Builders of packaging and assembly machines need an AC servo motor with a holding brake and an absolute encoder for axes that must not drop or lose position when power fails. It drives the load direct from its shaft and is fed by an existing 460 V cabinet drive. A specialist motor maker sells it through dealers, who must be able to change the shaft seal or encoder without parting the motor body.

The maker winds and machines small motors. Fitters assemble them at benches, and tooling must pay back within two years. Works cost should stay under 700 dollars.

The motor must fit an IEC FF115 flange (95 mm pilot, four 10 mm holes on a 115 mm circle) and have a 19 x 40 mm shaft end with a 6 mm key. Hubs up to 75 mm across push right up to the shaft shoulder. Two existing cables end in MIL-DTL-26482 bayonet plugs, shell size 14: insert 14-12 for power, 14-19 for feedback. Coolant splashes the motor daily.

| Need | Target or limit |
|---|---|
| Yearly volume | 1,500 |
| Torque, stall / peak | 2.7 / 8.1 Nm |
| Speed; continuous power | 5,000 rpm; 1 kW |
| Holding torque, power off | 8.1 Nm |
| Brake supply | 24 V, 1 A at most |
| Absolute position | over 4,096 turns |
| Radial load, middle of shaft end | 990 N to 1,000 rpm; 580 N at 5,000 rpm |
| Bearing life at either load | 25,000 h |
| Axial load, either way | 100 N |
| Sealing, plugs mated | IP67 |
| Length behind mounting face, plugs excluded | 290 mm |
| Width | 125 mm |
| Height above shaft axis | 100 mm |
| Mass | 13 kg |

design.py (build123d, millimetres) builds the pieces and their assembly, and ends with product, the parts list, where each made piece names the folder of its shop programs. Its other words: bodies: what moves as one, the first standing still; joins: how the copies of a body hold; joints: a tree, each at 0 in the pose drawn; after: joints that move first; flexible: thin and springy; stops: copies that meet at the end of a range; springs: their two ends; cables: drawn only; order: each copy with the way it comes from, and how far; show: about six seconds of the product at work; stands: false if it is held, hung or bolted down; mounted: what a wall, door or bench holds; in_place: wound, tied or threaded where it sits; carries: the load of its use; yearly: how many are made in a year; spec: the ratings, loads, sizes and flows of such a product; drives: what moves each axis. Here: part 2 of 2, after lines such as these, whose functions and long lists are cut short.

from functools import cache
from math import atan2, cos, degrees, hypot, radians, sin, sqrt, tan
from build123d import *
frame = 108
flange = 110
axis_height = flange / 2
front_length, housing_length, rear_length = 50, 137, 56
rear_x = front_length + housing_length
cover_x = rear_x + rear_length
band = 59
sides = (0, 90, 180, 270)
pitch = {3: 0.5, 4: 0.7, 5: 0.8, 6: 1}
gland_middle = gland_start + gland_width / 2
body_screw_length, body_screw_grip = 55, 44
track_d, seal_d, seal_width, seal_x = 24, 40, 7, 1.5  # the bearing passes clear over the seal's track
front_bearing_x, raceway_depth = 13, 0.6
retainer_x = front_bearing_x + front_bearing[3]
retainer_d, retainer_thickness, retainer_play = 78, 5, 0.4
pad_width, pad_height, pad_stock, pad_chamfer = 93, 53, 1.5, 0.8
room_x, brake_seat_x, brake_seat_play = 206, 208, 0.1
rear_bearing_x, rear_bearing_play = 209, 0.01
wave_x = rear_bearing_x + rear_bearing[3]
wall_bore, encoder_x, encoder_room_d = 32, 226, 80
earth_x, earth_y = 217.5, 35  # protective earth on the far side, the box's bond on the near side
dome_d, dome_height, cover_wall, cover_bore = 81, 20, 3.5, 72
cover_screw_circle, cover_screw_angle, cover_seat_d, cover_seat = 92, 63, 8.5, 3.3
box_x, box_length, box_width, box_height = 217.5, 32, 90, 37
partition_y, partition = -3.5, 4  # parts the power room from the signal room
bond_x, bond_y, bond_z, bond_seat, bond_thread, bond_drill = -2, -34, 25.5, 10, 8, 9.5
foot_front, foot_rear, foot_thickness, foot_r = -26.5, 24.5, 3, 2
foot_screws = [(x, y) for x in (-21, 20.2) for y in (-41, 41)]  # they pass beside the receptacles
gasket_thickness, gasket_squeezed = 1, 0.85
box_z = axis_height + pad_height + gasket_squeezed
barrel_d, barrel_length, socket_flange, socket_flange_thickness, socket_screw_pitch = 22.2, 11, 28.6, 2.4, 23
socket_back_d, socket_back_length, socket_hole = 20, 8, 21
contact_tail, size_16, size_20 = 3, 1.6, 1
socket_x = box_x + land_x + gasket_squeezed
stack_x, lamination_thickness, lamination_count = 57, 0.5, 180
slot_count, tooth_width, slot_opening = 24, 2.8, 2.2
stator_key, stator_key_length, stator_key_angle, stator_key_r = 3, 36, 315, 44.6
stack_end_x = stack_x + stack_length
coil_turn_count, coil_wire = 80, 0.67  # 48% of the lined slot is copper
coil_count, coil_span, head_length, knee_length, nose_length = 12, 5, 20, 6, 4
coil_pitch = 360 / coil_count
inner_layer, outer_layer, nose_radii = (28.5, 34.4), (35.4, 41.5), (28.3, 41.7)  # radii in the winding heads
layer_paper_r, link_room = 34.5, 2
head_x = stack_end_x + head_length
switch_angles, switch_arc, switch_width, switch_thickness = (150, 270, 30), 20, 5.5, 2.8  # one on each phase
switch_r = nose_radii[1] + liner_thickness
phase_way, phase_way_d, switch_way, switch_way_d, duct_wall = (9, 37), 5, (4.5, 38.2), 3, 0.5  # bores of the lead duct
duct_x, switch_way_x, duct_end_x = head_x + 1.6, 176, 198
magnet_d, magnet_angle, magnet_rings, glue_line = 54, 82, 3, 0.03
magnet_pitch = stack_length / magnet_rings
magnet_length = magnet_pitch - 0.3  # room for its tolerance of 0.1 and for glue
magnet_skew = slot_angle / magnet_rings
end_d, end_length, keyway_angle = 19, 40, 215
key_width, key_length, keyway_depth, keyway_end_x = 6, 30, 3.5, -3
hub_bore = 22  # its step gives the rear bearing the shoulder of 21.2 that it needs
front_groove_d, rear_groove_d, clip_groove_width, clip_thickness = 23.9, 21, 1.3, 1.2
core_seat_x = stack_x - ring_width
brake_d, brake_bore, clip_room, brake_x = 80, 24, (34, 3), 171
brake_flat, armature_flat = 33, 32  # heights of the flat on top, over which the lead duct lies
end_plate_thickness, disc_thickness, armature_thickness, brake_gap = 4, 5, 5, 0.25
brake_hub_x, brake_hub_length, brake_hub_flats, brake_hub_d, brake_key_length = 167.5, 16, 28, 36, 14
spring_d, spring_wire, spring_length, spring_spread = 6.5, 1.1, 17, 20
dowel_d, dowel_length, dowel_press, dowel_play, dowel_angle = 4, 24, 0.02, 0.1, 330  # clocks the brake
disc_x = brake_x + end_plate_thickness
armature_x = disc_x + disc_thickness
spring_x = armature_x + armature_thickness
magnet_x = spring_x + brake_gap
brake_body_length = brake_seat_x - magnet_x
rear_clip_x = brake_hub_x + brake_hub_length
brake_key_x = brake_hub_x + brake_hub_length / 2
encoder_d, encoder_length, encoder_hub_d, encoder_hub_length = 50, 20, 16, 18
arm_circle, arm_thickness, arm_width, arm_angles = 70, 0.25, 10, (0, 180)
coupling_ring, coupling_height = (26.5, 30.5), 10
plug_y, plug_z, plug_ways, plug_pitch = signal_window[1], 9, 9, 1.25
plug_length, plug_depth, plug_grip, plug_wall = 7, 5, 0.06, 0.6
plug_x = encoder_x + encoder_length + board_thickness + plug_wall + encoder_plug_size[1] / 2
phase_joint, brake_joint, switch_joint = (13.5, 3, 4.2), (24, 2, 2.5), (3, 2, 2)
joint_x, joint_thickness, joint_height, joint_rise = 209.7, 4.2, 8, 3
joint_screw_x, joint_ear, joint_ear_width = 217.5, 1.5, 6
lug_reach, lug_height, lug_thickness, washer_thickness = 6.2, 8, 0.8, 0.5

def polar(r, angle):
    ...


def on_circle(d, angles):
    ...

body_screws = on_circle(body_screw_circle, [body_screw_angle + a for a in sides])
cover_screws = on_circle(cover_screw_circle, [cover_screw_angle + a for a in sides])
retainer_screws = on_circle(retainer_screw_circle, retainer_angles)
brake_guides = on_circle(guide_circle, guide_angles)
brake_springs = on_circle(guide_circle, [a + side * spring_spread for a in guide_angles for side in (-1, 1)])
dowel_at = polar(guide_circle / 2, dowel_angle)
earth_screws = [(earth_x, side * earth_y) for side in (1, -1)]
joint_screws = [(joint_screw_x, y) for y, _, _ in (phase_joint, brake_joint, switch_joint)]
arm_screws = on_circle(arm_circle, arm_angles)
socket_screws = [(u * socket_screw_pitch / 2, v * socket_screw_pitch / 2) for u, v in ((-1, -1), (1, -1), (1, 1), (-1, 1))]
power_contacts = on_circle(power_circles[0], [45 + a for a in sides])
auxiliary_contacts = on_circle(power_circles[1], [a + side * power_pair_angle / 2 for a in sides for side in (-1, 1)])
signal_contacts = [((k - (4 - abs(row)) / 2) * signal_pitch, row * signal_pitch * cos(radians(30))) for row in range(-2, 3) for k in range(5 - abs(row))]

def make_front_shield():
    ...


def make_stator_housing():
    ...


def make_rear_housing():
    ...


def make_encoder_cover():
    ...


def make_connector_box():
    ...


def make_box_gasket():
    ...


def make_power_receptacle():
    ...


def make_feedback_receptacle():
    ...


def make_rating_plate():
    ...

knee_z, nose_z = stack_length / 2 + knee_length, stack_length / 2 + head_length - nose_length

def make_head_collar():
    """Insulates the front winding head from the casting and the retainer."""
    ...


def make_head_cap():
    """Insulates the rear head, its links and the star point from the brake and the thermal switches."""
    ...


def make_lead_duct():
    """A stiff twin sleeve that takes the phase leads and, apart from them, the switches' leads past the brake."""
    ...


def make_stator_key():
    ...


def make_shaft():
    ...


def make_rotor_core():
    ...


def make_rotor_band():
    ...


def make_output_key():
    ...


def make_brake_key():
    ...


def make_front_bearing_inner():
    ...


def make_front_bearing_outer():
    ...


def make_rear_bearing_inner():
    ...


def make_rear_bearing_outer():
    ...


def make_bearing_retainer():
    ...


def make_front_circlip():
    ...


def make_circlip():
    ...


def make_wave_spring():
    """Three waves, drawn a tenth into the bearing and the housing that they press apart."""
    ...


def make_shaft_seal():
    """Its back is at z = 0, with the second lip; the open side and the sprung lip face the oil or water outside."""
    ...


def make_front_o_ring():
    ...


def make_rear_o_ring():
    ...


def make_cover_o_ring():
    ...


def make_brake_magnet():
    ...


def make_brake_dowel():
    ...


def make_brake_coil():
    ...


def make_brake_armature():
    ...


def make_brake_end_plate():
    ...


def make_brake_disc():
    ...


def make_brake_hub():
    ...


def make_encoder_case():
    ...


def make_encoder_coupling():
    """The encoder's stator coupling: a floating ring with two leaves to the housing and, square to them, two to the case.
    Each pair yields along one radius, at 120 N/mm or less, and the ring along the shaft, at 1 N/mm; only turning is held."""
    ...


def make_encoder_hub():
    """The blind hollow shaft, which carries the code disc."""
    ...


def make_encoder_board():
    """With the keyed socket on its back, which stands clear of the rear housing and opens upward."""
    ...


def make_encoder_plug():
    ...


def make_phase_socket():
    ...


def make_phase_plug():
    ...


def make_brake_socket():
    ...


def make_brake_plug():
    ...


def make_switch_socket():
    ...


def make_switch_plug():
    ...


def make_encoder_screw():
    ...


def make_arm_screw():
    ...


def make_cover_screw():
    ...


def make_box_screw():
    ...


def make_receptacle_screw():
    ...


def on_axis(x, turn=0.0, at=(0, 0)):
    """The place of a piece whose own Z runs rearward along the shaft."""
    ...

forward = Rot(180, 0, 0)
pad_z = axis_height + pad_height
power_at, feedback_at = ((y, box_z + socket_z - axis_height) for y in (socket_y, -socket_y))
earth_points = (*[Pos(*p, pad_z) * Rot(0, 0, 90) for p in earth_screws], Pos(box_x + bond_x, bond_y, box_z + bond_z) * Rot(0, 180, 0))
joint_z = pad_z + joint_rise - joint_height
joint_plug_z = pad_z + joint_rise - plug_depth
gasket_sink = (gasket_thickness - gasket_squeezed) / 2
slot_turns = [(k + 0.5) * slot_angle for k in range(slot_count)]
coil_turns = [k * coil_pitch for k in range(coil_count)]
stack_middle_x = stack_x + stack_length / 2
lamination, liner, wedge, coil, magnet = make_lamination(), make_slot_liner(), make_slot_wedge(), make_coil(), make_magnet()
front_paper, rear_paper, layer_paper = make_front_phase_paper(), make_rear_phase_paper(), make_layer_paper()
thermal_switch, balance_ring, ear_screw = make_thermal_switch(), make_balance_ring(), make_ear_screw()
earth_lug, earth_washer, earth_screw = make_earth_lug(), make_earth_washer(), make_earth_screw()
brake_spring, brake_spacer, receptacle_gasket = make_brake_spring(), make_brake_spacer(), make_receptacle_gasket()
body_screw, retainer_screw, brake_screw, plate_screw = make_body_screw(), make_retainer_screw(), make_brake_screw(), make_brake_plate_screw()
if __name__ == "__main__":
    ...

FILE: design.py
    arm_screw, cover_screw, box_screw, receptacle_screw = make_arm_screw(), make_cover_screw(), make_box_screw(), make_receptacle_screw()
    assembly = Compound(children=[
        on_axis(0) * make_front_shield(),  # Front shield-1
        on_axis(front_length) * make_stator_housing(),  # Stator housing-1
        on_axis(rear_x) * make_rear_housing(),  # Rear housing-1
        on_axis(cover_x) * make_encoder_cover(),  # Encoder cover-1
        Location((box_x, 0, box_z)) * make_connector_box(),  # Connector box-1
        Location((box_x, 0, pad_z - gasket_sink)) * make_box_gasket(),  # Box gasket-1
        on_axis(socket_x, at=power_at) * make_power_receptacle(),  # Power receptacle-1
        on_axis(socket_x, at=feedback_at) * make_feedback_receptacle(),  # Feedback receptacle-1
        *[on_axis(socket_x - gasket_thickness + gasket_sink, at=p) * receptacle_gasket for p in (power_at, feedback_at)],  # Receptacle gasket
        Location((front_length + housing_length / 2, frame / 2, axis_height + band / 2 - 6), (-90, 0, 0)) * make_rating_plate(),  # Rating plate-1
        *[on_axis(stack_x + k * lamination_thickness) * lamination for k in range(lamination_count)],  # Lamination
        *[on_axis(stack_x, a) * liner for a in slot_turns],  # Slot liner
        *[on_axis(stack_x, a) * wedge for a in slot_turns],  # Slot wedge
        *[on_axis(stack_middle_x, a) * coil for a in coil_turns],  # Coil
        *[on_axis(stack_middle_x, a) * front_paper for a in coil_turns],  # Front phase paper
        *[on_axis(stack_middle_x, a) * rear_paper for a in coil_turns],  # Rear phase paper
        *[on_axis(stack_middle_x + z) * layer_paper for z in (-nose_z, knee_z)],  # Layer paper
        *[on_axis(head_x, a) * thermal_switch for a in switch_angles],  # Thermal switch
        on_axis(stack_x) * forward * make_head_collar(),  # Head collar-1
        on_axis(stack_end_x) * make_head_cap(),  # Head cap-1
        on_axis(duct_x) * make_lead_duct(),  # Lead duct-1
        on_axis(stack_end_x - stator_key_length / 2, stator_key_angle, polar(stator_key_r, stator_key_angle)) * make_stator_key(),  # Stator key-1
        on_axis(0, keyway_angle) * make_shaft(),  # Shaft-1
        on_axis(stack_x) * make_rotor_core(),  # Rotor core-1
        *[on_axis(x) * balance_ring for x in (core_seat_x, stack_end_x)],  # Balance ring
        *[on_axis(stack_x + (k + 0.5) * magnet_pitch - magnet_length / 2, a + k * magnet_skew) * magnet for k in range(magnet_rings) for a in sides],  # Magnet
        on_axis(stack_x) * make_rotor_band(),  # Rotor band-1
        on_axis(keyway_end_x - key_length / 2, keyway_angle, polar(end_d / 2 - keyway_depth, keyway_angle)) * make_output_key(),  # Output key-1
        on_axis(brake_key_x, keyway_angle, polar(hub_bore / 2 - keyway_depth, keyway_angle)) * make_brake_key(),  # Brake key-1
        on_axis(front_bearing_x) * make_front_bearing_inner(),  # Front bearing inner-1
        on_axis(front_bearing_x) * make_front_bearing_outer(),  # Front bearing outer-1
        on_axis(rear_bearing_x) * make_rear_bearing_inner(),  # Rear bearing inner-1
        on_axis(rear_bearing_x) * make_rear_bearing_outer(),  # Rear bearing outer-1
        on_axis(retainer_x) * make_bearing_retainer(),  # Bearing retainer-1
        on_axis(front_bearing_x - clip_thickness) * make_front_circlip(),  # Front circlip-1
        on_axis(rear_clip_x, keyway_angle) * make_circlip(),  # Circlip-1
        on_axis(wave_x) * make_wave_spring(),  # Wave spring-1
        on_axis(seal_x + seal_width) * forward * make_shaft_seal(),  # Shaft seal-1
        on_axis(front_length + gland_middle) * make_front_o_ring(),  # Front O-ring-1
        on_axis(rear_x - gland_middle) * make_rear_o_ring(),  # Rear O-ring-1
        on_axis(cover_x - gland_middle) * make_cover_o_ring(),  # Cover O-ring-1
        on_axis(magnet_x) * make_brake_magnet(),  # Brake magnet-1
        on_axis(magnet_x + 1) * make_brake_coil(),  # Brake coil-1
        *[on_axis(spring_x, at=p) * brake_spring for p in brake_springs],  # Brake spring
        *[on_axis(disc_x, at=p) * brake_spacer for p in brake_guides],  # Brake spacer
        on_axis(armature_x) * make_brake_armature(),  # Brake armature-1
        on_axis(disc_x, keyway_angle) * make_brake_disc(),  # Brake disc-1
        on_axis(brake_x) * make_brake_end_plate(),  # Brake end plate-1
        *[on_axis(brake_x, at=p) * forward * plate_screw for p in brake_guides],  # Brake plate screw
        on_axis(brake_hub_x, keyway_angle) * make_brake_hub(),  # Brake hub-1
        on_axis(encoder_x - dowel_length, at=dowel_at) * make_brake_dowel(),  # Brake dowel-1
        on_axis(encoder_x) * make_encoder_case(),  # Encoder case-1
        on_axis(encoder_x) * make_encoder_coupling(),  # Encoder coupling-1
        on_axis(encoder_x) * make_encoder_hub(),  # Encoder hub-1
        on_axis(encoder_x + encoder_length) * make_encoder_board(),  # Encoder board-1
        on_axis(plug_x, at=(plug_y, plug_z)) * Rot(-90, 0, 0) * make_encoder_plug(),  # Encoder plug-1
        Location((joint_x, phase_joint[0], joint_z)) * make_phase_socket(),  # Phase socket-1
        Location((joint_x, brake_joint[0], joint_z)) * make_brake_socket(),  # Brake socket-1
        Location((joint_x, switch_joint[0], joint_z)) * make_switch_socket(),  # Switch socket-1
        Location((joint_x, phase_joint[0], joint_plug_z)) * make_phase_plug(),  # Phase plug-1
        Location((joint_x, brake_joint[0], joint_plug_z)) * make_brake_plug(),  # Brake plug-1
        Location((joint_x, switch_joint[0], joint_plug_z)) * make_switch_plug(),  # Switch plug-1
        *[Location((*p, pad_z + joint_ear)) * ear_screw for p in joint_screws],  # Ear screw
        *[place * earth_lug for place in earth_points],  # Earth lug
        *[place * Pos(0, 0, lug_thickness) * earth_washer for place in earth_points],  # Earth washer
        *[place * Pos(0, 0, lug_thickness + washer_thickness) * earth_screw for place in earth_points],  # Earth screw
        *[on_axis(x, at=p) * way * body_screw for x, way in ((front_length - body_screw_grip, forward), (rear_x + body_screw_grip, Rot())) for p in body_screws],  # Body screw
        *[on_axis(retainer_x + retainer_thickness, at=p) * retainer_screw for p in retainer_screws],  # Retainer screw
        *[on_axis(encoder_x, at=p) * brake_screw for p in brake_guides],  # Brake screw
        on_axis(encoder_x + encoder_hub_length) * make_encoder_screw(),  # Encoder screw-1
        *[on_axis(encoder_x + arm_thickness, at=p) * arm_screw for p in arm_screws],  # Arm screw
        *[on_axis(cover_x + cover_seat, at=p) * cover_screw for p in cover_screws],  # Cover screw
        *[Location((box_x + x, y, box_z + foot_thickness)) * box_screw for x, y in foot_screws],  # Box screw
        *[on_axis(socket_x + socket_flange_thickness, at=p) * Pos(*q) * receptacle_screw for p in (power_at, feedback_at) for q in socket_screws],  # Receptacle screw
    ])


def copies(name, last, first=1):
    return [f"{name}-{k}" for k in range(first, last + 1)]


def point(x, y, z):
    """A point given from the shaft's axis."""
    return [x, y, axis_height + z]


def wire(d, colour, *way):
    return {"d": d, "finish": f"{colour} plastic", "through": [["frame", point(*p), list(heading)] for p, heading in way]}


REAR, FRONT, ABOVE, BELOW = (1, 0, 0), (-1, 0, 0), (0, 0, 1), (0, 0, -1)
contact_x = socket_x - socket_back_length - contact_tail
bight_r, bight_y = 6.5, 32
link_x, switch_x, switch_lead_r = head_x + 0.9, head_x - switch_width / 2, switch_r + 1
switch_way_angle = degrees(atan2(*switch_way[::-1]))
phase_colours = ("brown", "black", "grey")
phase_places = [(phase_way[0] + y, phase_way[1] + z) for y, z in on_circle(2.4, (180, 60, 300))]


def contact(at, place):
    return (contact_x, at[0] + place[0], at[1] + place[1]), REAR


def pigtail(d, colour, start, place, turn_y):
    """A lead that ends on a power contact, after a bight out to turn_y that lets the box be lifted 35 mm."""
    (x, y, _), _ = start
    (_, end_y, end_z), _ = end = contact(power_at, place)
    out, back_x = 1 if turn_y > y else -1, contact_x - bight_r
    rise = sqrt((2 * bight_r) ** 2 - (back_x - x) ** 2)
    out_z = end_z + (rise if place[1] < 0 else -rise)
    across, back = (0, out, 0), (0, -out, 0)
    runs = [[((at_x, at_y, z), way) for at_y in ys if out * (turn_y - at_y) > 1 or at_y == turn_y] for at_x, ys, z, way in
            ((x, (y + out * bight_r, turn_y), out_z, across), (back_x, (turn_y, end_y + out * bight_r), end_z, back))]
    crown = (((x + back_x) / 2, turn_y + out * bight_r, (out_z + end_z) / 2), (back_x - x, 0, end_z - out_z))
    return wire(d, colour, start, *runs[0], crown, *runs[1], end)


def joint_way(joint, k, z):
    y, ways, way_pitch = joint
    return (joint_x, y + (k - (ways - 1) / 2) * way_pitch, z - axis_height), ABOVE


def plug_lead(d, colour, joint, k, place):
    return pigtail(d, colour, joint_way(joint, k, joint_plug_z + plug_length), place, bight_y)


def phase_lead(k):
    """From its crimp under the head's cap, through the duct to its socket."""
    return wire(2, phase_colours[k], ((link_x, *phase_places[k]), REAR), ((duct_end_x, *phase_places[k]), REAR), joint_way(phase_joint, k, joint_z))


def laced(x, r, start, end):
    """Points round the rear winding head."""
    steps, way = max(1, round(abs(end - start) / 15)), 90 if end > start else -90
    return [((x, *polar(r, a)), (0, *polar(1, a + way))) for a in (start + (end - start) * k / steps for k in range(steps + 1))]


def coil_link(r, start, end):
    """Sleeved wire from one coil's nose to another's, or to a phase lead."""
    (first, heading), *middle, (last, last_heading) = laced(link_x, r, start, end)
    return wire(1.2, "white", ((head_x + 0.3, *first[1:]), heading), *middle, ((head_x + 0.3, *last[1:]), last_heading))


def switch_lead(k, start):
    """From the first or last thermal switch round the head's cap, and through its own bore of the duct to its socket."""
    side = 1 if start > switch_way_angle else -1
    y, z = switch_way[0] - 0.65 * side, switch_way[1]
    return wire(1.2, "yellow", *laced(switch_x, switch_lead_r, start, switch_way_angle + 8 * side),
                ((head_x + link_room, *polar(switch_lead_r, switch_way_angle + side)), REAR),
                ((switch_way_x, y, z), REAR), ((duct_end_x, y, z), REAR), joint_way(switch_joint, k, joint_z))


def brake_lead(k, colour):
    return wire(1.4, colour, ((brake_seat_x - 4, 18 + 2 * k, brake_flat), ABOVE), joint_way(brake_joint, k, joint_z))


def encoder_lead(d, colour, offset, place):
    """From the plug over the encoder's coupling, and up through the signal window."""
    y, end = plug_y + offset, contact(feedback_at, place)
    z, (_, end_y, end_z), bend = sqrt((coupling_ring[1] + 2.5) ** 2 - y ** 2), end[0], 8.5
    return wire(d, colour, ((plug_x, y, plug_z + plug_length), ABOVE), ((plug_x, y, z - bend), ABOVE), ((plug_x - bend, y, z), FRONT),
                ((encoder_x + bend, y, z), FRONT), ((encoder_x - 1, y, z + bend), (-1, 0, 4)), ((encoder_x - 3.5, y, pad_height - 1), (-1.5, -1, 5)),
                ((contact_x - bend, end_y + 2, end_z - bend), (0, -1, 3)), end)


def pair_place(k):
    """Between two neighbouring contacts of the feedback receptacle."""
    return [(a + b) / 2 for a, b in zip(signal_contacts[k], signal_contacts[k + 1])]


def earth_barrel(k):
    return (earth_x - lug_reach, earth_screws[k][1], pad_height + lug_height), ABOVE


def bond_lead():
    """From the rear housing to the box, with a bight at the front of the signal room."""
    x, high, low, turn_y = earth_x - lug_reach - 2, pad_height + lug_height + bight_r + 1, pad_height + 2.5, plug_y - 4
    end_x, end_y, end_z = box_x + bond_x, bond_y + lug_reach, box_z - axis_height + bond_z - lug_height
    return wire(2, "green", earth_barrel(1), ((x, bight_r + 1 - earth_y, high), (0, 1, 0)), ((x, turn_y, high), (0, 1, 0)),
                ((x + 1, turn_y + bight_r, (high + low) / 2), BELOW), ((x + 2, turn_y, low), (0.3, -1, 0)),
                ((end_x - 1, end_y, low + 10), (0.2, 0, 1)), ((end_x, end_y, end_z), ABOVE))


def female(d, at, z, depth):
    return {"male": False, "d": d, "pitch": pitch[d], "from": [*at, z], "to": [*at, z + depth]}


def step(names, way, travel):
    return {"put": [names] if isinstance(names, str) else names, "from": list(way), "travel": travel}


BRAKE = "spring-applied holding brake 80 x 37 with lead flat, 8.1 Nm, 24 V DC 0.9 A"
ENCODER = "multi-turn absolute encoder 50 mm with stator coupling, 1024 sin/cos, 4096 turns, 7-12 V 80 mA"
laminations = copies("Lamination", lamination_count)
magnets = copies("Magnet", 4 * magnet_rings)
coils = copies("Coil", coil_count)
phase_papers = copies("Front phase paper", coil_count) + copies("Rear phase paper", coil_count)
joint_names = ("Phase", "Brake", "Switch")
PAPER = {"material": "aramid paper", "finish": "#e8dfc0 plastic"}
brake_unit = ["Brake magnet-1", "Brake coil-1", "Brake armature-1", "Brake disc-1", "Brake end plate-1",
              *copies("Brake spring", 6), *copies("Brake spacer", 3), *copies("Brake plate screw", 3)]
key_way = (0, *polar(1, keyway_angle))

product = {
    "name": "AC servo motor, 108 mm frame, with holding brake and multi-turn encoder",
    "yearly": 1500,
    "pieces": {  # the castings are heat treated to T6 before they are machined
        "Front shield": {"folder": "front_shield", "material": "aluminium A356", "finish": "#38393c paint"},
        "Stator housing": {"folder": "stator_housing", "material": "aluminium 6063-T6", "finish": "#38393c paint"},
        "Rear housing": {"folder": "rear_housing", "material": "aluminium A356", "finish": "#38393c paint"},
        "Encoder cover": {"folder": "encoder_cover", "material": "aluminium A356", "finish": "#38393c paint"},
        "Connector box": {"folder": "connector_box", "material": "aluminium A356", "finish": "#38393c paint"},
        "Box gasket": {"folder": "box_gasket", "material": "rubber NBR", "finish": "black rubber"},
        "Lamination": {"folder": "lamination", "material": "electrical steel M400-50A", "finish": "steel"},  # the strip comes insulated with a weldable C-5 coat
        "Shaft": {"folder": "shaft", "material": "steel C45", "finish": "steel"},
        "Rotor core": {"folder": "rotor_core", "material": "alloy steel 42CrMo4", "finish": "steel"},  # its fit takes 300 of 650 MPa
        "Balance ring": {"folder": "balance_ring", "material": "stainless steel 303", "finish": "stainless steel"},  # not magnetic
        "Bearing retainer": {"folder": "bearing_retainer", "material": "mild steel S235", "finish": "zinc steel"},
        "Coil": {"bought": f"enamelled copper winding wire {coil_wire}, grade 2, class H, {coil_turn_count} turns", "material": "copper", "finish": "copper", "grams": 83},  # 78 of copper
        "Head collar": {"bought": "aramid paper insulating sleeve 0.25", **PAPER, "grams": 2},
        "Head cap": {"bought": "aramid paper insulating cap 0.25", **PAPER, "grams": 2},
        "Front phase paper": {"bought": "aramid paper phase separator 0.25", **PAPER, "grams": 0.1, "flexible": True},
        "Rear phase paper": {"bought": "aramid paper phase separator 0.25, laid the other way", **PAPER, "grams": 0.1, "flexible": True},
        "Layer paper": {"bought": "aramid paper strip 0.25 x 10", **PAPER, "grams": 0.5, "flexible": True},
        "Slot liner": {"bought": "aramid paper slot liner 0.25", **PAPER, "grams": 0.6},
        "Slot wedge": {"bought": "aramid paper slot closure 0.35, U-formed", **PAPER, "grams": 0.3},
        "Lead duct": {"bought": "twin epoxy glass sleeve, bores 5 and 3, 4 kV, class H", "material": "glass fibre", "finish": "#d6c48a plastic", "grams": 0.7},
        "Stator key": {"bought": "parallel key DIN 6885 A 3x3x36", "material": "steel", "finish": "steel", "grams": 2.5},
        "Thermal switch": {"bought": "bimetal thermal switch 140 C, normally closed, in insulating cap 2.5 kV", "finish": "white plastic", "grams": 1},
        "Magnet": {"bought": "ferrite arc magnet 0.43 T 400 kA/m, 54 x 40 x 29.7 ground, 82 degrees", "material": "ferrite", "finish": "dark grey plastic", "grams": 35},
        "Rotor band": {"bought": "epoxy glass banding tape 0.1, three layers", "material": "glass fibre", "finish": "#d6c48a plastic", "grams": 9},
        "Output key": {"bought": "parallel key DIN 6885 A 6x6x30", "material": "steel", "finish": "steel", "grams": 8},
        "Brake key": {"bought": "parallel key DIN 6885 A 6x6x14", "material": "steel", "finish": "steel", "grams": 4},
        "Front bearing inner": {"bought": "BEARING 6205"},
        "Front bearing outer": {"bought": "BEARING 6205"},
        "Rear bearing inner": {"bought": "BEARING 6203"},
        "Rear bearing outer": {"bought": "BEARING 6203"},
        "Front circlip": {"bought": "circlip DIN 471 25x1.2", "material": "spring steel", "finish": "blackened steel", "grams": 1.9, "flexible": True},
        "Circlip": {"bought": "circlip DIN 471 22x1.2", "material": "spring steel", "finish": "blackened steel", "grams": 1.5, "flexible": True},
        "Wave spring": {"bought": "wave spring washer 39 x 33 x 0.5, free height 3.5", "material": "spring steel", "finish": "blackened steel", "grams": 1, "flexible": True},
        "Shaft seal": {"bought": "radial shaft seal DIN 3760 AS 24x40x7 FKM, stainless spring, greased between its lips", "material": "rubber FKM", "finish": "black rubber", "grams": 7},
        "Front O-ring": {"bought": "ORING 92x2"},
        "Rear O-ring": {"bought": "ORING 92x2"},
        "Cover O-ring": {"bought": "ORING 76x2"},
        "Brake magnet": {"bought": BRAKE, "material": "steel", "finish": "zinc steel", "grams": 555,
                         "threads": [female(4, p, 0, brake_body_length) for p in brake_guides]},
        "Brake coil": {"bought": BRAKE, "material": "copper", "finish": "copper", "grams": 140},
        "Brake spring": {"bought": BRAKE, "material": "spring steel", "finish": "steel", "grams": 1.4},
        "Brake spacer": {"bought": BRAKE, "material": "steel", "finish": "steel", "grams": 1.2},
        "Brake armature": {"bought": BRAKE, "material": "steel", "finish": "blackened steel", "grams": 139},
        "Brake disc": {"bought": BRAKE, "material": "steel", "finish": "#6b5238 plastic", "grams": 55},
        "Brake end plate": {"bought": BRAKE, "material": "steel", "finish": "zinc steel", "grams": 112},
        "Brake plate screw": {"bought": BRAKE, "material": "steel", "finish": "blackened steel", "grams": 2.3},
        "Brake hub": {"bought": "square brake hub 28, bore 22 with keyway", "material": "steel", "finish": "steel", "grams": 47},
        "Brake dowel": {"bought": "ISO2338 4x24"},
        "Encoder case": {"bought": ENCODER, "finish": "aluminium", "grams": 160},
        "Encoder coupling": {"bought": ENCODER, "material": "spring steel", "finish": "stainless steel", "grams": 3, "flexible": True},
        "Encoder hub": {"bought": ENCODER, "finish": "steel", "grams": 30},
        "Encoder board": {"bought": ENCODER, "finish": "green plastic", "grams": 10},
        "Encoder plug": {"bought": "keyed crimp plug, 9 ways at 1.25 mm", "finish": "white plastic", "grams": 1},
        "Phase socket": {"bought": "keyed crimp socket with ear, 3 ways at 4.2 mm, 600 V 9 A", "finish": "white plastic", "grams": 1.5},
        "Phase plug": {"bought": "keyed crimp plug, 3 ways at 4.2 mm, 600 V 9 A", "finish": "white plastic", "grams": 1},
        "Brake socket": {"bought": "keyed crimp socket with ear, 2 ways at 2.5 mm, 3 A", "finish": "white plastic", "grams": 0.6},
        "Brake plug": {"bought": "keyed crimp plug, 2 ways at 2.5 mm, 3 A", "finish": "white plastic", "grams": 0.4},
        "Switch socket": {"bought": "keyed crimp socket with ear, 2 ways at 2 mm, 2 A", "finish": "white plastic", "grams": 0.5},
        "Switch plug": {"bought": "keyed crimp plug, 2 ways at 2 mm, 2 A", "finish": "white plastic", "grams": 0.3},
        "Power receptacle": {"bought": "bayonet receptacle MIL-DTL-26482, insert 14-12 pins, 600 V, 4 x 13 A and 8 x 7.5 A, IP67", "finish": "nickel", "grams": 30},
        "Feedback receptacle": {"bought": "bayonet receptacle MIL-DTL-26482, insert 14-19 pins, 19 x 7.5 A, IP67", "finish": "nickel", "grams": 30},
        "Receptacle gasket": {"bought": "flange gasket for shell size 14, NBR", "material": "rubber NBR", "finish": "black rubber", "grams": 0.6},
        "Earth lug": {"bought": "earth ring terminal M4, bent 90 degrees, 1.5 mm2", "material": "copper", "finish": "tin", "grams": 1},
        "Earth washer": {"bought": "toothed lock washer DIN 6797 A 4.3", "material": "spring steel", "finish": "zinc steel", "grams": 0.12},
        "Rating plate": {"bought": "self-adhesive aluminium foil label 70 x 9", "material": "aluminium", "finish": "aluminium", "grams": 0.3},
        "Body screw": {"bought": "ISO4762 M5x55", "finish": "blackened steel"},
        "Retainer screw": {"bought": "ISO10642 M4x12"},
        "Brake screw": {"bought": "ISO4762 M4x25"},
        "Encoder screw": {"bought": "ISO4762 M4x16"},
        "Ear screw": {"bought": "ISO4762 M3x8"},
        "Arm screw": {"bought": "ISO4762 M3x6"},
        "Cover screw": {"bought": "ISO7045 M4x10", "finish": "blackened steel"},
        "Box screw": {"bought": "ISO7380 M4x10", "finish": "blackened steel"},
        "Earth screw": {"bought": "ISO7380 M4x8"},
        "Receptacle screw": {"bought": "ISO7045 M3x8", "finish": "blackened steel"},
    },
    "bodies": {
        "frame": [],
        "rotor": ["Shaft-1", "Rotor core-1", *copies("Balance ring", 2), *magnets, "Rotor band-1", "Output key-1", "Brake key-1", "Front circlip-1", "Circlip-1",
                  "Front bearing inner-1", "Rear bearing inner-1", "Brake hub-1", "Brake disc-1", "Encoder hub-1", "Encoder screw-1"],
        "armature": ["Brake armature-1"],  # the released disc also floats along its hub
    },
    "joins": [
        *[[a, b, "weld"] for a, b in zip(laminations, laminations[1:])],
        *[[a, "Stator housing-1", "press"] for a in laminations],  # shrunk in, and bonded with retaining compound
        ["Stator key-1", laminations[-lamination_count // 5], "press"],
        *[[f"Slot {part}-{k + 1}", coils[((k - 2) // 2 if k % 2 == 0 else (k + 3) // 2) % coil_count], "glue"]  # impregnating varnish
          for k in range(slot_count) for part in ("liner", "wedge")],
        *[[a, laminations[0], "glue"] for a in copies("Slot liner", slot_count)],
        *[[a, b, "glue"] for a, b in zip(phase_papers, 2 * coils)],
        *[[a, "Coil-1", "glue"] for a in (*copies("Layer paper", 2), "Head collar-1", "Head cap-1")],  # laced on, then varnished
        *[[a, "Head cap-1", "glue"] for a in (*copies("Thermal switch", 3), "Lead duct-1")],  # laced on, then varnished
        ["Rotor core-1", "Shaft-1", "press"],  # shrunk on at 250 C
        *[[a, "Shaft-1", "glue"] for a in copies("Balance ring", 2)],
        *[[a, "Shaft-1", "press"] for a in ("Front bearing inner-1", "Rear bearing inner-1", "Output key-1", "Brake key-1")],
        *[[a, "Rotor core-1", "glue"] for a in magnets],
        ["Rotor band-1", "Magnet-1", "glue"],
        ["Shaft seal-1", "Front shield-1", "press"],
        ["Brake dowel-1", "Rear housing-1", "press"],
        ["Encoder plug-1", "Encoder board-1", "press"],
        *[[f"{a} plug-1", f"{a} socket-1", "press"] for a in joint_names],
        ["Rating plate-1", "Stator housing-1", "glue"],
    ],
    "joints": [
        {"name": "shaft", "type": "hinge", "on": "frame", "moves": "rotor", "at": point(0, 0, 0), "axis": list(REAR), "after": {"brake release": brake_gap}},
        {"name": "brake release", "type": "slide", "on": "frame", "moves": "armature", "at": point(armature_x, 0, 0), "axis": list(REAR), "range": [0, brake_gap]},
    ],
    "stops": [{"joint": "brake release", "at": 0, "between": ["Brake armature-1", "Brake disc-1"]},
              {"joint": "brake release", "at": brake_gap, "between": ["Brake armature-1", "Brake magnet-1"]}],
    "springs": [{"copy": f"Brake spring-{k + 1}", "from": ["armature", point(spring_x, *p)], "to": ["frame", point(spring_x + spring_length, *p)]}
                for k, p in enumerate(brake_springs)],

    # Four poles of 0.83 mWb at 80 C and 320 turns a phase give 1.1 Nm/A; cold, they make 370 V between lines at 5000 rpm.
    "drives": [{"joint": "shaft", "by": ["Coil-1", "Magnet-1"], "rated": 2.7, "peak": 8.1, "speed": 5000 * 6, "brake": True}],
    # Rails, all from the servo drive's cabinet, which also holds the stop circuit:
    #   460 V, three phases, 2.45 A and 7.3 A peak: three size 16 power pins, 0.75 mm2 leads, phase plug and socket, lead duct, four coils in series
    #     a phase, star point on the rear head; every other coil of a phase is reversed, and so is the middle phase
    #   protective earth: the fourth size 16 power pin, 1.5 mm2 lead, ring lug under its own screw in the rear housing;
    #     a second lead, with a lug and a screw of its own at each end, bonds the box
    #   24 V DC, 0.9 A, from the brake output: two size 20 power pins, 0.5 mm2 leads, brake plug and socket, brake coil
    #   24 V thermal input, 10 mA: two size 20 power pins, switch plug and socket, double-insulated leads, three thermal switches in series
    #   7 to 12 V and 80 mA, sine, cosine and data: eight feedback pins, four twisted and screened pairs, encoder plug; the screens' drain wire
    #     has the ninth pin and way. These leads have a room and a window of their own. Each pair is drawn as one cable
    "cables": [
        *[phase_lead(k) for k in range(3)],
        *[coil_link(hypot(*p), start, degrees(atan2(*p[::-1]))) for p, start in zip(phase_places, (115, 95, 55))],
        *[coil_link(inner_layer[0] + 2 + 2.5 * (k % 3), 65 + coil_pitch * k, 145 + coil_pitch * k) for k in range(coil_count - 3)],
        *[coil_link(outer_layer[1] - 2, a, a + coil_pitch) for a in (330, 360)],
        *[plug_lead(2, colour, phase_joint, k, power_contacts[2 - k]) for k, colour in enumerate(phase_colours)],
        pigtail(2, "green", earth_barrel(0), power_contacts[3], partition_y + 12),
        bond_lead(),
        *[brake_lead(k, colour) for k, colour in enumerate(("red", "blue"))],
        *[plug_lead(1.4, colour, brake_joint, k, auxiliary_contacts[6 + k]) for k, colour in enumerate(("red", "blue"))],
        switch_lead(0, switch_angles[0] - switch_arc / 2), switch_lead(1, switch_angles[-1] + switch_arc / 2),
        *[wire(1.2, "yellow", *laced(switch_x, switch_lead_r, a + switch_arc / 2, a + 120 - switch_arc / 2)) for a in switch_angles[:2]],
        *[plug_lead(1.2, "yellow", switch_joint, k, auxiliary_contacts[2 + k]) for k in range(2)],
        *[encoder_lead(2.2, "grey", 2.2 * k - 3.8, pair_place(first)) for k, first in enumerate((8, 14, 5, 10))],
        encoder_lead(0.8, "black", 4.4, signal_contacts[18]),
    ],
    "order": [
        {"group": "stator", "steps": [
            {"put": laminations[:1]},
            *[step(a, REAR, 5) for a in laminations[1:]],
            step(copies("Slot liner", slot_count), REAR, 100),
            step(copies("Slot wedge", slot_count), REAR, 100),
            # The coils are wound on a former and drawn in phase by phase, with their wedges
            *[{"put": coils[phase::3], "in_place": "wound"} for phase in range(3)],
            *[{"put": [a], "in_place": "threaded"} for a in (*copies("Layer paper", 2), *phase_papers)],  # tucked into the loose heads
            step("Head collar-1", FRONT, 30), step("Head cap-1", REAR, 30), step("Lead duct-1", REAR, 10),
            *[step(f"Thermal switch-{k + 1}", (0, *polar(1, a)), 20) for k, a in enumerate(switch_angles)],
            step("Stator key-1", (0, *polar(1, stator_key_angle)), 10)]},
        {"group": "wound housing", "steps": [{"put": ["Stator housing-1"]}, step("@stator", FRONT, 160)]},
        {"group": "rotor", "steps": [
            {"put": ["Shaft-1"]},
            step("Balance ring-1", REAR, 190), step("Rotor core-1", REAR, 185),
            *[step(name, (0, *polar(1, sides[k % 4] + k // 4 * magnet_skew)), 30) for k, name in enumerate(magnets)],
            step("Balance ring-2", REAR, 95),
            {"put": ["Rotor band-1"], "in_place": "wound"},
            step("Brake key-1", key_way, 30), step("Brake hub-1", REAR, 75), step("Circlip-1", REAR, 60)]},
        # The brake is dowelled and screwed down in the open, and keeps the bearing and its spring in.
        {"group": "rear end", "steps": [
            {"put": ["Rear housing-1"]}, step("Rear O-ring-1", FRONT, 15), step("Brake dowel-1", REAR, 45), step("Wave spring-1", FRONT, 50),
            step(["Rear bearing inner-1", "Rear bearing outer-1"], FRONT, 50), step(brake_unit, FRONT, 40), step(copies("Brake screw", 3), REAR, 50)]},
        {"group": "cover", "steps": [{"put": ["Encoder cover-1"]}, step("Cover O-ring-1", FRONT, 15)]},
        # The box is wired and tested on the bench.
        {"group": "box", "steps": [
            {"put": ["Connector box-1"]}, *[step(f"Earth {part}-3", BELOW, 45) for part in ("lug", "washer", "screw")],
            step(copies("Receptacle gasket", 2), REAR, 20), step(["Power receptacle-1", "Feedback receptacle-1"], REAR, 30),
            step(copies("Receptacle screw", 8), REAR, 30)]},
        {"put": ["Front shield-1"]},
        step("Front O-ring-1", REAR, 15),
        step(["Front bearing inner-1", "Front bearing outer-1"], REAR, 50),
        step("Bearing retainer-1", REAR, 35),
        step(copies("Retainer screw", 3), REAR, 45),
        step("@rotor", REAR, 105),  # a sleeve through the seal's seat backs the inner ring
        step("Front circlip-1", FRONT, 60),
        step("@wound housing", REAR, 210),
        step(copies("Body screw", 4), FRONT, 70),
        step("@rear end", REAR, 75),  # brake released, shaft clocked by its keyway; a sleeve through the wall presses the inner ring home
        step(copies("Body screw", 8, 5), REAR, 75),
        step(["Encoder case-1", "Encoder coupling-1", "Encoder hub-1", "Encoder board-1"], REAR, 30),
        step(copies("Arm screw", 2), REAR, 40),
        step("Encoder screw-1", REAR, 35),
        step([f"{a} socket-1" for a in joint_names], ABOVE, 15),  # the crimped leads click into them in the open window
        step(copies("Ear screw", 3), ABOVE, 20),
        step("Box gasket-1", ABOVE, 15),
        *[step(copies(f"Earth {part}", 2), ABOVE, 20) for part in ("lug", "washer", "screw")],
        step([f"{a} plug-1" for a in joint_names], ABOVE, 15),
        step("@box", ABOVE, 20),
        step(copies("Box screw", 4), ABOVE, 50),
        step("Encoder plug-1", ABOVE, 45),
        step("@cover", REAR, 30),
        step(copies("Cover screw", 4), REAR, 30),
        step("Shaft seal-1", FRONT, 55),
        step("Output key-1", key_way, 20),
        step("Rating plate-1", (0, 1, 0), 10),
    ],
    "show": [{"move": {"brake release": brake_gap}, "seconds": 0.4}, {"move": {"shaft": -90}, "seconds": 0.7}, {"move": {"shaft": -180}, "seconds": 0.7},
             {"move": {"shaft": -1080}, "seconds": 2}, {"move": {"shaft": 0}, "seconds": 2}, {"move": {"brake release": 0}, "seconds": 0.4}],
    # The shaft bears 580 N at 5000 rpm and 990 N up to 1000 rpm: either gives the front bearing 31000 hours.
    "carries": [{"on": ["Shaft-1"], "newtons": 580}],
    "stands": False,
    "mounted": ["Front shield-1"],
    "spec": {"grams": 11400, "size": [end_length + cover_x + dome_height, flange, None], "volts": 460, "watts": 1000, "ip": 67,
             "mates": [["Front shield-1", "PCD 115"]],
             "loads": [{"joint": "shaft", "newton_metres": 8.1}, {"on": "Shaft-1", "newtons": 990, "way": [0, 0, -1], "at": point(-end_length / 2, 0, 0)}]},
}
